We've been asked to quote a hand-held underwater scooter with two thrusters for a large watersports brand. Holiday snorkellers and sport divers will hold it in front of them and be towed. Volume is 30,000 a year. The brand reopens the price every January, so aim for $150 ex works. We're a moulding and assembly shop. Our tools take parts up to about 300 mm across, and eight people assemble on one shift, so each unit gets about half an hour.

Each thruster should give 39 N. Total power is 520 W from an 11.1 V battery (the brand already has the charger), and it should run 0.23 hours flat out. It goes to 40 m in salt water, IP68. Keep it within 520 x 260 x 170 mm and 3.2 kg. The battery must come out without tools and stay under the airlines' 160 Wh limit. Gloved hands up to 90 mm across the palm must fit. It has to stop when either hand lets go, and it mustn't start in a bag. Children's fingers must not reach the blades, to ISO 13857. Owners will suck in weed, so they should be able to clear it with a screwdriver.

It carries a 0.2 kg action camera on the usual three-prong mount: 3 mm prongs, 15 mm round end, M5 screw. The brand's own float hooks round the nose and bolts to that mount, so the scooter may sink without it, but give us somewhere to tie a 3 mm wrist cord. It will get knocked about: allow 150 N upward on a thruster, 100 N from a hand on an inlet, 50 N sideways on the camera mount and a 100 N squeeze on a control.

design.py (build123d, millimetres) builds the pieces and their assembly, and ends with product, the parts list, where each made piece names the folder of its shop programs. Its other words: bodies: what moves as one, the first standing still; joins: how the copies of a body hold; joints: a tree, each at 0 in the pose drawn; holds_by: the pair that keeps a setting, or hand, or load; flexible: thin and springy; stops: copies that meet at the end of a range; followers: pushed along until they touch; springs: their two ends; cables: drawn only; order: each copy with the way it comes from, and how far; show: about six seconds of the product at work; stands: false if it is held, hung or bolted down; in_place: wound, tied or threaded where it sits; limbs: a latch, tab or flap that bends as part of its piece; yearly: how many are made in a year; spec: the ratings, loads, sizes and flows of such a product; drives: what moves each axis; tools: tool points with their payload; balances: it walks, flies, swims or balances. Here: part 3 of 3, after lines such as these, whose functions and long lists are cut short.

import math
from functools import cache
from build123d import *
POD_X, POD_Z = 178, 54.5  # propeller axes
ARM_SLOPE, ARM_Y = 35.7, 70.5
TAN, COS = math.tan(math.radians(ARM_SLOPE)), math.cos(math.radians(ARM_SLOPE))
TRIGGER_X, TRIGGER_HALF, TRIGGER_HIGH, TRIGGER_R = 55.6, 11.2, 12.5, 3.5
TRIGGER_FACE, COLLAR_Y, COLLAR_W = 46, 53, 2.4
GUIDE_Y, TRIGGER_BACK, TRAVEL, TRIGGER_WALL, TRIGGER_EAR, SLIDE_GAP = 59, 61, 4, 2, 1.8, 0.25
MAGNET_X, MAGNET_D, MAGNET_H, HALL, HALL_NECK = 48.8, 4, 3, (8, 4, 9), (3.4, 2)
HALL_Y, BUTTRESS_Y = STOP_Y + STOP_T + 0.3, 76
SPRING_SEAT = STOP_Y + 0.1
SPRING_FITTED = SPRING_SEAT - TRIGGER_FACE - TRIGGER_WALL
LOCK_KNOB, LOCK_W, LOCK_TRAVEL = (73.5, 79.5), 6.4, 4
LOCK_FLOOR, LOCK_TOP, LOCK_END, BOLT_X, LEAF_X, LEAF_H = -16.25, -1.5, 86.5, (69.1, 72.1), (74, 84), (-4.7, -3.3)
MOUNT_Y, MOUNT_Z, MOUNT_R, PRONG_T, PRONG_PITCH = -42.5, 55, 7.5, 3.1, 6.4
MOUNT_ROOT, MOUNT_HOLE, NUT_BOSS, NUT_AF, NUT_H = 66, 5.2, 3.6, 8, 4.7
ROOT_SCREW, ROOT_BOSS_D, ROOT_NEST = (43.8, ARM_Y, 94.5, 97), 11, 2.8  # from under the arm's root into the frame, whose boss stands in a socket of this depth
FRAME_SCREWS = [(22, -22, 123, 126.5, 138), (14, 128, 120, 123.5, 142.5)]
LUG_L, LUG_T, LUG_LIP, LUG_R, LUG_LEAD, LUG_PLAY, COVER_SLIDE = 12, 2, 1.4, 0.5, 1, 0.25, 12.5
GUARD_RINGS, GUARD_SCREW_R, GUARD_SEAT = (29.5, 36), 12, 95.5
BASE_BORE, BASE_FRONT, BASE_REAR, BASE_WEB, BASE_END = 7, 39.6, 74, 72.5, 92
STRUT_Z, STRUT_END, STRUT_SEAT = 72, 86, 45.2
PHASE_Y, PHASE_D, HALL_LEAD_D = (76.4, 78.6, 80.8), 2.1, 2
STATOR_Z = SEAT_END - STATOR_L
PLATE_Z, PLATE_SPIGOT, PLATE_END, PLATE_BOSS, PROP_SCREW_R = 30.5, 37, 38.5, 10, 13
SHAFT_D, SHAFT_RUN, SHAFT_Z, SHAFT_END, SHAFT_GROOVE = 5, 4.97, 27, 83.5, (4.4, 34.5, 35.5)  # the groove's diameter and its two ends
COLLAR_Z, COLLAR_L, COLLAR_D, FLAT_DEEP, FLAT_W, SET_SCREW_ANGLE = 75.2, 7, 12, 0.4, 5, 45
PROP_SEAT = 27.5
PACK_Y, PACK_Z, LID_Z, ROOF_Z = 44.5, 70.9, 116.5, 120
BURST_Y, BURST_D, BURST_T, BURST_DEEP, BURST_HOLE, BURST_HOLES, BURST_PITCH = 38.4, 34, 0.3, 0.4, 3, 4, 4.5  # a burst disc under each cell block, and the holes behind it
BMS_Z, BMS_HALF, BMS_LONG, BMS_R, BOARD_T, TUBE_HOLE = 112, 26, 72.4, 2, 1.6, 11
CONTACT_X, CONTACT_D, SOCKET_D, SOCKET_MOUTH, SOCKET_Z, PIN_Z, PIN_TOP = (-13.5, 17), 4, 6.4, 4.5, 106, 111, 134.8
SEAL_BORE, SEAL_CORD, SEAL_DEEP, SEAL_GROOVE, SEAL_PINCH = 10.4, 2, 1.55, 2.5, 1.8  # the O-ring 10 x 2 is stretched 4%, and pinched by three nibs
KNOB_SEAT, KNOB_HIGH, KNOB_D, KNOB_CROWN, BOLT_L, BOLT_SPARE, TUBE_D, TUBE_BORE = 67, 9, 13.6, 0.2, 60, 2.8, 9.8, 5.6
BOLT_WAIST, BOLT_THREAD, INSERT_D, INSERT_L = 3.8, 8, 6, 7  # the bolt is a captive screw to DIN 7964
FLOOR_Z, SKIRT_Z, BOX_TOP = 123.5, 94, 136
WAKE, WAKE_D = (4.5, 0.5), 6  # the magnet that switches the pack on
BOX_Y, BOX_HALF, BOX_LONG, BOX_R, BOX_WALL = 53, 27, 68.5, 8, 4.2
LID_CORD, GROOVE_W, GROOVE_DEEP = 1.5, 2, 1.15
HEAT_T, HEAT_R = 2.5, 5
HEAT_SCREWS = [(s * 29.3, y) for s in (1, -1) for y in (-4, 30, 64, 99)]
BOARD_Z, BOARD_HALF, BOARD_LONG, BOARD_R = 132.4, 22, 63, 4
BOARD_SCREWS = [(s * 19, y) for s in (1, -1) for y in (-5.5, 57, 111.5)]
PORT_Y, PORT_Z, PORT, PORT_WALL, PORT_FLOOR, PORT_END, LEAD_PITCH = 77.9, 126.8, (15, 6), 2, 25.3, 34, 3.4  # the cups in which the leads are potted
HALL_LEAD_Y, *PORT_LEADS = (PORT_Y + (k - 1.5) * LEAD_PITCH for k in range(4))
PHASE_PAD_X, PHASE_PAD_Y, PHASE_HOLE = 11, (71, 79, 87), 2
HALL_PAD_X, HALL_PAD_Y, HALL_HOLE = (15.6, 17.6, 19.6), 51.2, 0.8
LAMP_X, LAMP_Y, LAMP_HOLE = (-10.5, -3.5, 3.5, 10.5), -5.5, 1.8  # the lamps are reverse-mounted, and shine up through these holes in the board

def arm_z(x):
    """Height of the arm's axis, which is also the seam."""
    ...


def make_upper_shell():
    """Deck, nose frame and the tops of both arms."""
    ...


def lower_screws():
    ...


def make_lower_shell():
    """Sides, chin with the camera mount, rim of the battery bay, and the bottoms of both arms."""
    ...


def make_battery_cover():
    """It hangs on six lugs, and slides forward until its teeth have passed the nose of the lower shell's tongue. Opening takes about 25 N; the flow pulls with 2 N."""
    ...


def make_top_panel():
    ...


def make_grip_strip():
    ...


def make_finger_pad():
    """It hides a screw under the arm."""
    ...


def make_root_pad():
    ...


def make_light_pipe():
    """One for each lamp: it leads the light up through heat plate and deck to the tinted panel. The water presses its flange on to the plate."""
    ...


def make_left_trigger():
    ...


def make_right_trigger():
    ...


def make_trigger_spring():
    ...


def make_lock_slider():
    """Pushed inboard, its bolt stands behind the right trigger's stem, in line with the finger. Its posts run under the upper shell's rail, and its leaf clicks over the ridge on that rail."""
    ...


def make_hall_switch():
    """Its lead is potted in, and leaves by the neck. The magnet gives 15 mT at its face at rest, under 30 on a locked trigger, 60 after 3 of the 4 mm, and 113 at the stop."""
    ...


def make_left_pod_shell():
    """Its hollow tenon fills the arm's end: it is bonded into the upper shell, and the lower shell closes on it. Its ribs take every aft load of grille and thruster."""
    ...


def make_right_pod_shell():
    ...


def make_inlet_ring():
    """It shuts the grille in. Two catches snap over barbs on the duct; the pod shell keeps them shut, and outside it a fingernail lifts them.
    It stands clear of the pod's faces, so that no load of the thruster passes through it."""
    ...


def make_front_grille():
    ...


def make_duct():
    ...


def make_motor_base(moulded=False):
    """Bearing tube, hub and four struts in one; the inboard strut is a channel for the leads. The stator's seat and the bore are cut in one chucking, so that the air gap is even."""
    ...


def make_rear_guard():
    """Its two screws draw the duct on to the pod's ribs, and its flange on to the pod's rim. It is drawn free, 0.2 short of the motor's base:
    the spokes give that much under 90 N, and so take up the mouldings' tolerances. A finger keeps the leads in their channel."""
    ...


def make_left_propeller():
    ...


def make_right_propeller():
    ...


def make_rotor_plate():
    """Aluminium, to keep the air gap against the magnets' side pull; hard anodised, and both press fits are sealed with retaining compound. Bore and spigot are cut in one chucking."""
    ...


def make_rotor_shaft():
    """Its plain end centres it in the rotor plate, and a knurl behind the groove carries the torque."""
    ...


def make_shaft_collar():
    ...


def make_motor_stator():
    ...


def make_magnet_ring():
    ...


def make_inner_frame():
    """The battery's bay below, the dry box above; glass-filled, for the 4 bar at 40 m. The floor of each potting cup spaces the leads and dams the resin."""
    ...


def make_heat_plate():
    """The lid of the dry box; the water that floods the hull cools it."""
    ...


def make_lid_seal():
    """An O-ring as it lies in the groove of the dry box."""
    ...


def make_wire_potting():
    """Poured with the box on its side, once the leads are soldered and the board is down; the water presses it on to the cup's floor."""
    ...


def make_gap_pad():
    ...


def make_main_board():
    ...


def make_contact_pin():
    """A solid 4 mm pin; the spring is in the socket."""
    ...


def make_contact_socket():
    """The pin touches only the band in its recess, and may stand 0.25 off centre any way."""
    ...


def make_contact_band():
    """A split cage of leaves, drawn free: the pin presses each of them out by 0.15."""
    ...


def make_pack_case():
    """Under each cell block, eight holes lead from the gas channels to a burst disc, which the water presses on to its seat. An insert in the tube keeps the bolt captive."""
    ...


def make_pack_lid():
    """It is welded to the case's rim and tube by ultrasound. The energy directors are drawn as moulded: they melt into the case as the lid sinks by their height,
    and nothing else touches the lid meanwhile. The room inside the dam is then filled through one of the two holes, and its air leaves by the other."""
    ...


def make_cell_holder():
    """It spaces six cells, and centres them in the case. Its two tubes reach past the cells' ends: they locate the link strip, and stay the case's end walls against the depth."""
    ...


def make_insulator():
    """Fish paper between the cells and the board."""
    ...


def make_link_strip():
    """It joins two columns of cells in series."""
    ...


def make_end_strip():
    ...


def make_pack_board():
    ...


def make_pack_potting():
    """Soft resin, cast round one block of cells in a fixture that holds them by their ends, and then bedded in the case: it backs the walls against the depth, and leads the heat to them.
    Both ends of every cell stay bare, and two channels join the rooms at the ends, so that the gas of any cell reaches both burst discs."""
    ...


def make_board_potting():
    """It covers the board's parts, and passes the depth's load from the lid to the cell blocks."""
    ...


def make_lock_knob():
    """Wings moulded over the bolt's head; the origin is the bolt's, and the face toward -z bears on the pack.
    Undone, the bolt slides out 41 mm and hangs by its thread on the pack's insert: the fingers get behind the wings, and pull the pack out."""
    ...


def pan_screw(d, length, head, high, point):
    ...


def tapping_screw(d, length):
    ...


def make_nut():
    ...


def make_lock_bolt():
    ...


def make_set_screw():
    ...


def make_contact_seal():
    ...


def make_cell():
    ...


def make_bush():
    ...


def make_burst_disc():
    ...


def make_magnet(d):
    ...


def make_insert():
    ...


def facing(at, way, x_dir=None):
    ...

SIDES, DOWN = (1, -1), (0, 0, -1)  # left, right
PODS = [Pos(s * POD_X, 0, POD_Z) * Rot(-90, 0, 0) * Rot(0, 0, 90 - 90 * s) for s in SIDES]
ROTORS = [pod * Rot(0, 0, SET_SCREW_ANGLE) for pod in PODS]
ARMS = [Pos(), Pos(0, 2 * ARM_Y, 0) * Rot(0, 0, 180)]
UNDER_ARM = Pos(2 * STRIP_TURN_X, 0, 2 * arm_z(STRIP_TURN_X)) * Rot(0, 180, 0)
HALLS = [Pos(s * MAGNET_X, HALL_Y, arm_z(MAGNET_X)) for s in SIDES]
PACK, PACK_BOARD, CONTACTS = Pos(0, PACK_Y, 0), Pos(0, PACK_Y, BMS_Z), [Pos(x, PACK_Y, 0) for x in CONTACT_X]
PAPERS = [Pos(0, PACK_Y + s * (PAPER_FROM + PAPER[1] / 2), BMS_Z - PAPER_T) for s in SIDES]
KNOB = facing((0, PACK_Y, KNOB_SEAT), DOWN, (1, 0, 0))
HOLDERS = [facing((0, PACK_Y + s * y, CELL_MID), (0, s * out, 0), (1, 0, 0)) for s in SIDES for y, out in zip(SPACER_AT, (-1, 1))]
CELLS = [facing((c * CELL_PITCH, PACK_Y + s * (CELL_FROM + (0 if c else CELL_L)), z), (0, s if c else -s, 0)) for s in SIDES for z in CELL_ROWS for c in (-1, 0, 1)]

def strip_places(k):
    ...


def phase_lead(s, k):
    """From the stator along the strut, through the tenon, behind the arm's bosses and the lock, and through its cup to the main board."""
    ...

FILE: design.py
def hall_lead(s):
    """From the switch's neck through its cup, and between a capacitor and a boss to the main board."""
    way = [([s * MAGNET_X, HALL_Y + HALL[1] / 2, arm_z(MAGNET_X) + HALL[2] / 2 + HALL_NECK[1]], [0, 0, 1]),
           *[([s * x, HALL_LEAD_Y, PORT_Z], [-s, 0, 0]) for x in (PORT_END, BOX_HALF - BOX_WALL)], *[([s * 14.9, y, PORT_Z], [0, -1, 0]) for y in (65, 57)],
           ([s * HALL_PAD_X[1], HALL_PAD_Y, BOARD_Z], [s * 0.3, -0.3, 0.9])]
    return {"d": HALL_LEAD_D, "finish": "grey rubber", "through": [["frame", p, d] for p, d in way]}


if __name__ == "__main__":
    long_screw, screw, root_screw, small_screw, short_screw = (tapping_screw(*sizes) for sizes in ((2.9, 16), (2.9, 13), (2.9, 9.5), (2.2, 9.5), (2.2, 6.5)))
    grip, prop_screw, spring, magnet, hall, potting = make_grip_strip(), pan_screw(3, 8, 5.6, 2.4, 0.3), make_trigger_spring(), make_magnet(MAGNET_D), make_hall_switch(), make_wire_potting()
    ring, grille, duct, base, guard = make_inlet_ring(), make_front_grille(), make_duct(), make_motor_base(), make_rear_guard()
    stator, magnets, plate, shaft, collar, bush, set_screw = make_motor_stator(), make_magnet_ring(), make_rotor_plate(), make_rotor_shaft(), make_shaft_collar(), make_bush(), make_set_screw()
    cell, holder, link, end, pin, socket, seal = make_cell(), make_cell_holder(), make_link_strip(), make_end_strip(), make_contact_pin(), make_contact_socket(), make_contact_seal()
    paper, band, pipe, resin, disc, insert = make_insulator(), make_contact_band(), make_light_pipe(), make_pack_potting(), make_burst_disc(), make_insert()
    assembly = Compound(children=[
        Pos() * make_lower_shell(),  # Lower shell-1
        Pos() * make_upper_shell(),  # Upper shell-1
        Pos() * make_top_panel(),  # Top panel-1
        Pos() * make_battery_cover(),  # Battery cover-1
        *[Pos(x, LAMP_Y, BOX_TOP + HEAT_T) * pipe for x in LAMP_X],  # Light pipe
        *[place * grip for place in (*ARMS, UNDER_ARM)],  # Grip strip
        ARMS[1] * make_finger_pad(),  # Finger pad-1
        ARMS[1] * make_root_pad(),  # Root pad-1
        facing((0.5 - PRONG_PITCH - PRONG_T / 2 - NUT_BOSS, MOUNT_Y, MOUNT_Z), (1, 0, 0), (0, 1, 0)) * make_nut(),  # Camera nut-1
        *[facing((s * x, y, seat), DOWN) * long_screw for x, y, seat, _, _ in lower_screws() for s in SIDES],  # Shell screw
        *[facing((s * ROOT_SCREW[0], *ROOT_SCREW[1:3]), DOWN) * root_screw for s in SIDES],  # Root screw
        Pos() * make_left_trigger(),  # Left trigger-1
        Pos() * make_right_trigger(),  # Right trigger-1
        *[facing((s * TRIGGER_X, TRIGGER_FACE + TRIGGER_WALL, arm_z(TRIGGER_X)), (0, 1, 0)) * spring for s in SIDES],  # Trigger spring
        *[facing((s * MAGNET_X, TRIGGER_BACK - MAGNET_H, arm_z(MAGNET_X)), (0, 1, 0)) * magnet for s in SIDES],  # Trigger magnet
        *[place * hall for place in HALLS],  # Hall switch
        Pos() * make_lock_slider(),  # Lock slider-1
        Pos(POD_X, 0, POD_Z) * make_left_pod_shell(),  # Left pod shell-1
        Pos(-POD_X, 0, POD_Z) * make_right_pod_shell(),  # Right pod shell-1
        *[pod * ring for pod in PODS],  # Inlet ring
        *[pod * grille for pod in PODS],  # Front grille
        *[pod * duct for pod in PODS],  # Duct
        *[pod * guard for pod in PODS],  # Rear guard
        *[pod * Pos(0, v * GUARD_SCREW_R, GUARD_SEAT) * screw for pod in PODS for v in SIDES],  # Guard screw
        *[pod * base for pod in PODS],  # Motor base
        *[pod * Rot(0, 0, a) * facing((STRUT_SEAT, 0, STRUT_Z), (1, 0, 0)) * small_screw for pod in PODS for a in range(0, 360, 90)],  # Strut screw
        *[pod * place * bush for pod in PODS for place in (facing((0, 0, BASE_FRONT), DOWN), Pos(0, 0, BASE_REAR))],  # Sleeve bearing
        *[pod * stator for pod in PODS],  # Motor stator
        *[rotor * magnets for rotor in ROTORS],  # Magnet ring
        *[rotor * plate for rotor in ROTORS],  # Rotor plate
        *[rotor * shaft for rotor in ROTORS],  # Rotor shaft
        *[rotor * Pos(0, 0, COLLAR_Z) * collar for rotor in ROTORS],  # Shaft collar
        *[rotor * facing((SHAFT_RUN / 2 - FLAT_DEEP + 4, 0, COLLAR_Z + COLLAR_L / 2), (1, 0, 0)) * set_screw for rotor in ROTORS],  # Set screw
        ROTORS[0] * make_left_propeller(),  # Left propeller-1
        ROTORS[1] * make_right_propeller(),  # Right propeller-1
        *[rotor * facing((v * PROP_SCREW_R, 0, PROP_SEAT), DOWN) * prop_screw for rotor in ROTORS for v in SIDES],  # Propeller screw
        Pos() * make_inner_frame(),  # Inner frame-1
        *[facing((s * x, y, seat), DOWN) * screw for x, y, seat, _, _ in FRAME_SCREWS for s in SIDES],  # Frame screw
        *[facing((0, PACK_Y, z), DOWN) * insert for z in (ROOF_Z, PACK_Z)],  # Lock insert
        Pos(*WAKE, FLOOR_Z) * make_magnet(WAKE_D),  # Bay magnet-1
        *[place * pin for place in CONTACTS],  # Contact pin
        Pos(0, BOX_Y, BOARD_Z + BOARD_T) * Rot(0, 180, 0) * make_main_board(),  # Main board-1
        *[Pos(x, y, BOARD_Z + BOARD_T) * short_screw for x, y in BOARD_SCREWS],  # Board screw
        Pos() * potting,  # Wire potting-1
        Pos(0, 0, 2 * PORT_Z) * Rot(0, 180, 0) * potting,  # Wire potting-2
        Pos(0, PHASE_PAD_Y[1], BOARD_Z + BOARD_T) * make_gap_pad(),  # Gap pad-1
        Pos(0, 0, BOX_TOP - GROOVE_DEEP + LID_CORD / 2) * make_lid_seal(),  # Lid seal-1
        Pos(0, 0, BOX_TOP) * make_heat_plate(),  # Heat plate-1
        *[Pos(x, y, BOX_TOP + HEAT_T) * small_screw for x, y in HEAT_SCREWS],  # Plate screw
        PACK * make_pack_case(),  # Pack case-1
        PACK * make_pack_lid(),  # Pack lid-1
        *[place * cell for place in CELLS],  # Cell
        *[place * holder for place in HOLDERS],  # Cell holder
        *[place * end for place in strip_places(0)],  # End strip
        *[place * link for place in strip_places(1)],  # Link strip
        PACK_BOARD * make_pack_board(),  # Pack board-1
        *[place * paper for place in PAPERS],  # Insulator
        *[PACK * Rot(0, 0, 90 - 90 * s) * resin for s in SIDES],  # Pack potting
        PACK * make_board_potting(),  # Board potting-1
        *[Pos(0, PACK_Y + s * BURST_Y, PACK_Z + BURST_DEEP - BURST_T) * disc for s in SIDES],  # Burst disc
        *[place * socket for place in CONTACTS],  # Contact socket
        *[place * band for place in CONTACTS],  # Contact band
        *[Pos(x, PACK_Y, ROOF_Z - SEAL_DEEP + SEAL_CORD / 2) * seal for x in CONTACT_X],  # Contact seal
        KNOB * make_lock_knob(),  # Lock knob-1
        KNOB * make_lock_bolt(),  # Lock bolt-1
    ])


# ================================================================ Product
def copies(name, *numbers):
    return [f"{name}-{n}" for n in numbers]


def made(name, material, finish, **more):
    return {name: {"folder": name.lower().replace(" ", "_"), "material": material, "finish": finish, **more}}


def stainless(name, standard, **more):
    return {name: {"bought": standard, "material": "stainless steel 316", "finish": "stainless steel", **more}}


def put(names, way, travel=30):
    return {"put": [names] if isinstance(names, str) else names, "from": list(way), "travel": travel}


def m3(start, end):
    return {"male": False, "d": 3, "pitch": 0.5, "from": start, "to": end}


UP, FORE, AFT = (0, 0, 1), (0, -1, 0), (0, 1, 0)
HANDS = {1: "Left", 2: "Right"}
WHITE, BLACK, RED, GREY = "#ececf2 plastic", "#08080c plastic", "#d8221c plastic", "#7d858c plastic"


def rotor_copies(n):
    return [f"{name}-{n}" for name in ("Rotor shaft", "Rotor plate", "Magnet ring", "Shaft collar", "Set screw")] + [f"{HANDS[n]} propeller-1", *copies("Propeller screw", 2 * n - 1, 2 * n)]


def pod_steps(n):
    way = lambda place, angle: [round(v, 4) for v in (Rot(*place.orientation) * Rot(0, 0, angle) * Pos(1, 0, 0)).position]
    return [
        {"group": f"rotor {n}", "steps": [{"put": [f"Rotor shaft-{n}"]}, put(f"Rotor plate-{n}", FORE), put(f"Magnet ring-{n}", AFT, 60)]},
        {"group": f"thruster {n}", "steps": [
            {"put": [f"Motor base-{n}"]}, put(f"Motor stator-{n}", FORE, 45), put(f"Sleeve bearing-{2 * n - 1}", FORE), put(f"Sleeve bearing-{2 * n}", AFT),
            put(f"@rotor {n}", FORE, 60), put(f"Shaft collar-{n}", AFT), put(f"Set screw-{n}", way(ROTORS[n - 1], 0), 45), put(f"{HANDS[n]} propeller-1", FORE, 50),
            put(copies("Propeller screw", 2 * n - 1, 2 * n), FORE)]},
        {"group": f"duct {n}", "steps": [{"put": [f"Duct-{n}"]}, put(f"@thruster {n}", FORE, 90), *[put(f"Strut screw-{4 * n - 3 + k}", way(PODS[n - 1], 90 * k)) for k in range(4)],
                                         put(f"Front grille-{n}", FORE), put(f"Inlet ring-{n}", FORE)]},
        # The motor's leads go into the pod first, and are drawn out through its tenon as the duct slides in. For cleaning, the guard comes off, and the duct slides forward
        # until the ring's catches are free; the leads follow within the tenon's mouth
        {"group": f"pod {n}", "steps": [{"put": [f"{HANDS[n]} pod shell-1"]}, put(f"@duct {n}", FORE, 110), put(f"Rear guard-{n}", AFT, 45), put(copies("Guard screw", 2 * n - 1, 2 * n), AFT, 45)]},
        {"group": f"trigger {n}", "steps": [{"put": [f"{HANDS[n]} trigger-1"]}, put(f"Trigger magnet-{n}", AFT), put(f"Trigger spring-{n}", AFT)]}]


def block_steps(n):
    out, back, c = ((AFT, FORE) if n == 1 else (FORE, AFT)) + (6 * n - 5,)
    return {"group": f"cell block {n}", "steps": [
        {"put": copies("Cell holder", 2 * n - 1, 2 * n)}, put(copies("Cell", c, c + 1, c + 2), DOWN), put(copies("Cell", c + 3, c + 4, c + 5), UP), {"put": [f"Pack potting-{n}"], "in_place": "poured"},
        put([f"End strip-{2 * n - 1}", f"Link strip-{2 * n - 1}"], back), put([f"End strip-{2 * n}", f"Link strip-{2 * n}"], out)]}


def block_joins(n):
    """The strips are spot welded to the cells' ends, and their tabs soldered to the board."""
    first = 6 * n - 5
    column = lambda *which: [f"Cell-{first + c + row}" for c in which for row in (0, 3)]
    strips = {f"End strip-{2 * n - 1}": column(0), f"Link strip-{2 * n - 1}": column(1, 2), f"End strip-{2 * n}": column(2), f"Link strip-{2 * n}": column(0, 1)}
    return [*[[s, c, "weld"] for s, cells in strips.items() for c in cells], *[[s, "Pack board-1", "solder"] for s in strips],
            *[[h, c, "glue"] for h in copies("Cell holder", 2 * n - 1, 2 * n) for c in column(0, 1, 2)],
            *[[f"Pack potting-{n}", other, "glue"] for other in ("Pack case-1", *column(0, 1, 2), *copies("Cell holder", 2 * n - 1, 2 * n))], [f"Burst disc-{n}", "Pack case-1", "glue"]]

def side_joins(n):
    return [[f"Grip strip-{n}", "Upper shell-1", "glue"], [f"Hall switch-{n}", "Upper shell-1", "glue"],
            [f"{HANDS[n]} pod shell-1", "Upper shell-1", "glue"], [f"Trigger magnet-{n}", f"{HANDS[n]} trigger-1", "glue"], [f"Inlet ring-{n}", f"Duct-{n}", "snap"],
            *[[b, f"Motor base-{n}", "press"] for b in copies("Sleeve bearing", 2 * n - 1, 2 * n)], [f"Motor stator-{n}", f"Motor base-{n}", "glue"],
            [f"Rotor plate-{n}", f"Rotor shaft-{n}", "press"], [f"Magnet ring-{n}", f"Rotor plate-{n}", "press"], [f"Wire potting-{n}", "Inner frame-1", "glue"],
            [f"Contact pin-{n}", "Inner frame-1", "glue"], [f"Contact pin-{n}", "Main board-1", "solder"], [f"Contact band-{n}", f"Contact socket-{n}", "snap"],
            [f"Contact socket-{n}", "Pack board-1", "solder"], [f"Contact socket-{n}", "Pack lid-1", "glue"], [f"Insulator-{n}", "Pack board-1", "glue"]]


UNDER_PADS = ["Grip strip-3", "Finger pad-1", "Root pad-1"]
LOCK_WAY = [COS, 0, TAN * COS]
RPM = 3500
MOTOR = "frameless brushless outrunner motor 3525, 9 teeth and 12 magnets, 390 rpm/V, 11.1 V 260 W, stator and ring sealed in epoxy, with three potted leads"
RESIN = {"bought": "soft polyurethane potting compound, Shore A 40, 0.4 W/m K", "material": "polyurethane rubber", "finish": "black rubber"}
LEAF_ROOT = [-LEAF_X[1], ARM_Y, arm_z(LEAF_X[1]) + sum(LEAF_H) / 2]

product = {
    "name": "Twin-thruster underwater scooter",
    "yearly": 30000,
    # The top panel is smoked: it looks black, and lets the lamps' light through
    "pieces": {
        **made("Upper shell", "ABS", WHITE), **made("Lower shell", "ABS", WHITE), **made("Battery cover", "ABS", WHITE), **made("Top panel", "PC", BLACK),
        **made("Light pipe", "PC", "clear"), **made("Grip strip", "ABS", GREY), **made("Finger pad", "ABS", GREY), **made("Root pad", "ABS", GREY),
        **made("Left trigger", "ABS", RED), **made("Right trigger", "ABS", RED), **made("Lock slider", "acetal (POM)", RED),
        **made("Trigger spring", "stainless steel 304", "stainless steel"),
        **made("Left pod shell", "ABS", WHITE), **made("Right pod shell", "ABS", WHITE), **made("Inlet ring", "ABS", "#5f87d8 paint"),
        **made("Front grille", "PA6-GF30", BLACK), **made("Rear guard", "PA6-GF30", BLACK), **made("Duct", "PBT-GF30", "#8e8d8a plastic"),
        **made("Motor base", "PBT-GF30", BLACK), **made("Left propeller", "PC", WHITE), **made("Right propeller", "PC", WHITE),
        **made("Rotor plate", "aluminium 6061-T6", "dark grey anodised", threads=[m3([s * PROP_SCREW_R, 0, PLATE_Z], [s * PROP_SCREW_R, 0, PLATE_SPIGOT]) for s in SIDES]),
        **made("Rotor shaft", "stainless steel 316", "stainless steel"),
        **made("Shaft collar", "stainless steel 316", "stainless steel", threads=[m3([COLLAR_D / 2, 0, COLLAR_L / 2], [SHAFT_D / 2, 0, COLLAR_L / 2])]),
        **made("Inner frame", "PBT-GF30", BLACK), **made("Heat plate", "aluminium 6061-T6", "grey anodised"), **made("Gap pad", "silicone", "#8fa7c4 rubber"),
        **made("Main board", "FR4", "green"), **made("Pack board", "FR4", "green"),
        **made("Contact pin", "brass C360", "gold"), **made("Contact socket", "brass C360", "gold"),
        **made("Pack case", "PC-ABS V0", "#26282c plastic"), **made("Pack lid", "PC-ABS V0", "#26282c plastic"), **made("Cell holder", "PC V0", BLACK),
        **made("End strip", "steel DC01", "nickel"), **made("Link strip", "steel DC01", "nickel"), **made("Insulator", "card", "#6f8f7a paper"), **made("Lock knob", "PA6-GF30", RED),
        "Motor stator": {"bought": MOTOR, "material": "copper on silicon steel", "finish": "copper", "grams": 150},
        "Magnet ring": {"bought": MOTOR, "material": "steel and NdFeB", "finish": "dark grey paint", "grams": 79},
        "Sleeve bearing": {"bought": "flanged plain bush 5 x 7 x 5, flange 11, plastic, for use under water", "material": "PPS with solid lubricant", "finish": "dark grey plastic", "grams": 0.22},
        "Hall switch": {"bought": "potted micropower Hall switch 3.3 V 2 uA, on at 60 mT and off at 45 at its face, open drain, with a three-core lead", "material": "epoxy", "finish": "black plastic", "grams": 2},
        "Contact band": {"bought": "louvred contact band 60 A for a 4 mm pin", "material": "beryllium copper, gold-plated", "finish": "gold", "grams": 0.1, "flexible": True},
        "Pack potting": {**RESIN, "grams": 22}, "Board potting": {**RESIN, "grams": 21},
        "Burst disc": {"bought": "burst disc 34 mm with an adhesive rim, lifts at 1 bar from inside, seals against 6 bar from outside", "material": "aluminium and PET laminate", "finish": "silver", "grams": 0.5},
        "Wire potting": {"bought": "epoxy potting compound", "material": "epoxy", "finish": "black plastic", "grams": 0.8},
        "Lid seal": {"bought": "O-ring 112 x 1.5 NBR", "material": "rubber NBR", "finish": "black rubber", "grams": 0.8},
        "Contact seal": {"bought": "ORING 10x2", "material": "silicone", "finish": "red rubber"},
        "Cell": {"bought": "lithium-ion cell 18650, 3.7 V 3.0 Ah 20 A", "material": "mild steel can, nickel-plated", "finish": "#3d8f6a plastic", "grams": 47},
        "Trigger magnet": {"bought": "MAGNET 4x3"}, "Bay magnet": {"bought": "MAGNET 6x3"}, "Lock insert": {"bought": "INSERT M5x7"},
        **stainless("Lock bolt", f"captive hexagon screw DIN 7964 M5x{BOLT_L}", threads=[{"male": True, "d": 5, "pitch": 0.8, "from": [0, 0, BOLT_THREAD - BOLT_L], "to": [0, 0, -BOLT_L]}]),
        # The set screws and the propellers' screws have a nylon locking patch
        **stainless("Camera nut", "ISO4032 M5"), **stainless("Set screw", "ISO4026 M3x4"), **stainless("Propeller screw", "ISO7045 M3x8"),
        **stainless("Shell screw", "TAPPING 2.9x16"), **stainless("Frame screw", "TAPPING 2.9x13"), **stainless("Guard screw", "TAPPING 2.9x13"), **stainless("Root screw", "TAPPING 2.9x9.5"),
        **stainless("Strut screw", "TAPPING 2.2x9.5"), **stainless("Plate screw", "TAPPING 2.2x9.5"), **stainless("Board screw", "TAPPING 2.2x6.5"),
    },
    "bodies": {
        "frame": ["Lower shell-1"], "left rotor": rotor_copies(1), "right rotor": rotor_copies(2),
        "left trigger": ["Left trigger-1", "Trigger magnet-1"], "right trigger": ["Right trigger-1", "Trigger magnet-2"], "lock": ["Lock slider-1"],
    },
    # The lock's inserts are knurled and melted in; gap pad, insulators, grip strips and pads are self-adhesive, and peel off over the screws
    # The pins are soldered first and sealed with epoxy afterwards, and epoxy covers the trigger magnets against salt water
    "joins": [
        ["Top panel-1", "Upper shell-1", "glue"], ["Camera nut-1", "Lower shell-1", "glue"], ["Battery cover-1", "Lower shell-1", "snap"], *[[pad, "Lower shell-1", "glue"] for pad in UNDER_PADS],
        ["Lock insert-1", "Inner frame-1", "press"], ["Lock insert-2", "Pack case-1", "press"], ["Lock knob-1", "Lock bolt-1", "overmould"], ["Pack lid-1", "Pack case-1", "weld"], ["Gap pad-1", "Main board-1", "glue"],
        *[["Board potting-1", other, "glue"] for other in ("Pack lid-1", "Pack board-1")], ["Bay magnet-1", "Inner frame-1", "glue"], *[[pipe, "Heat plate-1", "glue"] for pipe in copies("Light pipe", 1, 2, 3, 4)],
        *side_joins(1), *side_joins(2), *block_joins(1), *block_joins(2),
    ],
    # The left propeller is right-handed and the right one left-handed: a positive turn of either drives the water aft
    "joints": [
        {"name": "left propeller", "type": "hinge", "on": "frame", "moves": "left rotor", "at": [POD_X, STATOR_Z, POD_Z], "axis": [0, -1, 0]},
        {"name": "right propeller", "type": "hinge", "on": "frame", "moves": "right rotor", "at": [-POD_X, STATOR_Z, POD_Z], "axis": [0, 1, 0]},
        {"name": "left trigger", "type": "slide", "on": "frame", "moves": "left trigger", "at": [TRIGGER_X, GUIDE_Y, arm_z(TRIGGER_X)], "axis": [0, 1, 0], "range": [0, TRAVEL]},
        {"name": "right trigger", "type": "slide", "on": "frame", "moves": "right trigger", "at": [-TRIGGER_X, GUIDE_Y, arm_z(TRIGGER_X)], "axis": [0, 1, 0], "range": [0, TRAVEL]},
        {"name": "lock", "type": "slide", "on": "frame", "moves": "lock", "at": [-sum(LOCK_KNOB) / 2, ARM_Y, arm_z(sum(LOCK_KNOB) / 2) - 16], "axis": LOCK_WAY, "range": [0, LOCK_TRAVEL],
         "holds_by": ["Lock slider-1", "Upper shell-1"]},
    ],
    "stops": [*[{"joint": f"{hand.lower()} trigger", "at": at, "between": [f"{hand} trigger-1", "Lower shell-1"]} for hand in HANDS.values() for at in (0, TRAVEL)],
              *[{"joint": "lock", "at": at, "between": ["Lock slider-1", "Lower shell-1"]} for at in (0, LOCK_TRAVEL)]],
    "limbs": [{"name": "lock leaf", "of": "Lock slider-1", "box": [[0.1 - LEAF_X[1], ARM_Y - LOCK_W, LEAF_ROOT[2] - 1.3], [0.3 - LEAF_X[0], ARM_Y + LOCK_W, 100]],
               "at": LEAF_ROOT, "axis": [0, 1, 0], "range": [0, 7]}],
    "followers": [{"joint": "lock leaf", "between": ["lock leaf", "Upper shell-1"], "toward": -1}],
    "springs": [{"copy": f"Trigger spring-{n}", "from": ["frame", [s * TRIGGER_X, SPRING_SEAT, arm_z(TRIGGER_X)]], "to": [f"{HANDS[n].lower()} trigger", [s * TRIGGER_X, SPRING_SEAT - SPRING_FITTED, arm_z(TRIGGER_X)]]}
                for n, s in zip(HANDS, SIDES)],
    # 390 rpm/V gives 0.0245 N m an ampere, and the iron takes 1 A: 0.55 N m at the 23.4 A of 260 W, and 0.66 at the bridges' limit of 28 A.
    # 39 N from the 38 cm2 outlet are 62 W in the jet; at 38% the propeller asks 0.45 N m, and bushes, thrust face and the flooded gap 0.05 more
    "drives": [{"joint": f"{hand.lower()} propeller", "by": [f"Motor stator-{n}", f"Magnet ring-{n}"], "rated": 0.55, "peak": 0.66, "speed": RPM * 6, "brake": False} for n, hand in HANDS.items()],
    # An action camera; the swimmer's pull is the thrust under "spec"
    "tools": [{"on": "Lower shell-1", "at": [0, MOUNT_Y, MOUNT_Z], "payload_kg": 0.2}],
    "balances": True, "stands": False,
    # Pack rail: 12 cells, 3S4P, 11.1 V 12 Ah, 47 A rated and 56 A peak: strips, pack board (protection switch, 80 A of fuses, shunt, thermistor), sockets, bands, pins, main board.
    # The switch stays open, and the sockets dead, until the pack feels the magnet in its bay or in the charger; the magnet also boots the monitor out of storage or after a reset.
    # Standby rail: 3.3 V from a 2.5 uA regulator, for the Hall switches and their gate. Unless both triggers are pulled nothing else is on: about 0.25 mA with the pack's monitor, or five years.
    # Logic rails: 5 V and from it 3.3 V, 50 mA, for the two controllers, the current amplifiers and the lamps. They hang on the gate drivers' switch, so a locked scooter is off.
    # Left and right motor: a three-phase bridge each on the main board, 23 A; its shunt cuts each pulse at 28 A, and a stalled rotor is switched off.
    # Three 1.5 mm2 leads in etched FEP are potted in the stator, and run unbroken through strut, tenon, arm and cup; the water cools them.
    # Left and right Hall switch: a three-core lead each, potted in the switch, through the same cup to the main board. No lead has a joint in the water.
    # Stop: the two switches are ANDed into the enable of both bridges; a released trigger or a broken lead cuts both motors.
    "cables": [*[phase_lead(s, k) for s in SIDES for k in range(3)], *[hall_lead(s) for s in SIDES]],
    "order": [
        *pod_steps(1), *pod_steps(2), block_steps(1), block_steps(2),
        # The tabs are soldered in the open, before the cells go into the case
        {"group": "pack board", "steps": [{"put": ["Pack board-1"]}, put(copies("Contact socket", 1, 2), UP), put(copies("Contact band", 1, 2), UP), put(copies("Insulator", 1, 2), DOWN)]},
        {"group": "core", "steps": [{"put": ["@pack board"]}, put("@cell block 1", DOWN), put("@cell block 2", DOWN)]},
        {"group": "pack", "steps": [{"put": ["Pack case-1"]}, put("Lock insert-2", DOWN), put("@core", UP, 50), put("Pack lid-1", UP), {"put": ["Board potting-1"], "in_place": "poured"},
                                    put(copies("Burst disc", 1, 2), DOWN), put(copies("Contact seal", 1, 2), UP)]},
        # The knob is moulded on to the bolt, not put on
        {"group": "battery lock", "steps": [{"put": ["Lock bolt-1"]}, put("Lock knob-1", DOWN)]},
        {"group": "box lid", "steps": [{"put": ["Heat plate-1"]}, put(copies("Light pipe", 1, 2, 3, 4), UP)]},
        # Pods and Hall switches lie close beside the box, so that their leads reach through the cups and 40 mm over its rim. There each end is soldered into the board, in full view.
        # The board then goes down on the two pins as the spare length is drawn back out, and only then are the cups potted
        {"group": "dry box", "steps": [
            {"put": ["Inner frame-1"]}, put("Lock insert-1", DOWN, 40), put("Bay magnet-1", UP), put(copies("Contact pin", 1, 2), DOWN, 45),
            put("Main board-1", UP, 45), put(copies("Board screw", *range(1, 7)), UP), {"put": copies("Wire potting", 1, 2), "in_place": "poured"},
            put("Gap pad-1", UP), put("Lid seal-1", UP), put("@box lid", UP), put(copies("Plate screw", *range(1, 9)), UP)]},
        # All that is wired is built into the upper shell, lying on its back, and the leads are taped down. The Hall switches pass outboard of the brackets
        {"group": "top", "steps": [
            {"put": ["Upper shell-1"]}, put("Top panel-1", (0, -0.7, 0.7)), put("@dry box", DOWN, 90), put(copies("Frame screw", 1, 2, 3, 4), DOWN, 90),
            *[{"put": [f"Hall switch-{n}"], "path": [[3 * s, 0, 0], [0, 0, -60]]} for n, s in zip(HANDS, SIDES)], put("@pod 1", DOWN, 130), put("@pod 2", DOWN, 130)]},
        # The lower shell stands upright, so that lock and triggers lie in their seats while the top comes down on them
        {"put": ["Lower shell-1"]}, put("Camera nut-1", (-1, 0, 0)), put("Lock slider-1", UP, 50), put("@trigger 1", UP, 40), put("@trigger 2", UP, 40), put("@top", UP, 130),
        put(copies("Shell screw", *range(1, 9)), DOWN, 60), put(copies("Root screw", 1, 2), DOWN, 60), put(copies("Grip strip", 1, 2), UP), put(UNDER_PADS, DOWN),
        put("@pack", DOWN, 80), put("@battery lock", DOWN, 80), {"put": ["Battery cover-1"], "path": [[0, COVER_SLIDE, 0], [0, 0, -50]]},
    ],
    "show": [
        {"move": {"lock": LOCK_TRAVEL}, "seconds": 0.4}, {"move": {"lock": 0}, "seconds": 0.4},
        {"move": {"left trigger": TRAVEL, "right trigger": TRAVEL}, "seconds": 0.6},
        {"move": {"left propeller": 180, "right propeller": 180}, "seconds": 0.8},
        {"move": {"left propeller": 1980, "right propeller": 1980}, "seconds": 3, "steady": True},
        {"move": {"left trigger": 0, "right trigger": 0, "left propeller": 2160, "right propeller": 2160}, "seconds": 0.8},
    ],
    # Loads: the rated thrust of each pod, then estimates for a knock on a pod, a hand on a grille, a knock on the camera and a finger on a trigger
    "spec": {"size": [465, 230, 150], "grams": 2826, "volts": 11.1, "watts": 520, "ip": 68, "run_hours": 0.23,
             "loads": [{"on": "Motor base-1", "newtons": 39, "way": [0, -1, 0]}, {"on": "Motor base-2", "newtons": 39, "way": [0, -1, 0]},
                       {"on": "Left pod shell-1", "newtons": 150, "way": [0, 0, 1]}, {"on": "Front grille-1", "newtons": 100, "way": [0, 1, 0]},
                       {"on": "Lower shell-1", "newtons": 50, "way": [1, 0, 0], "at": [0, MOUNT_Y, MOUNT_Z]}, {"joint": "left trigger", "newtons": 100}]},
}
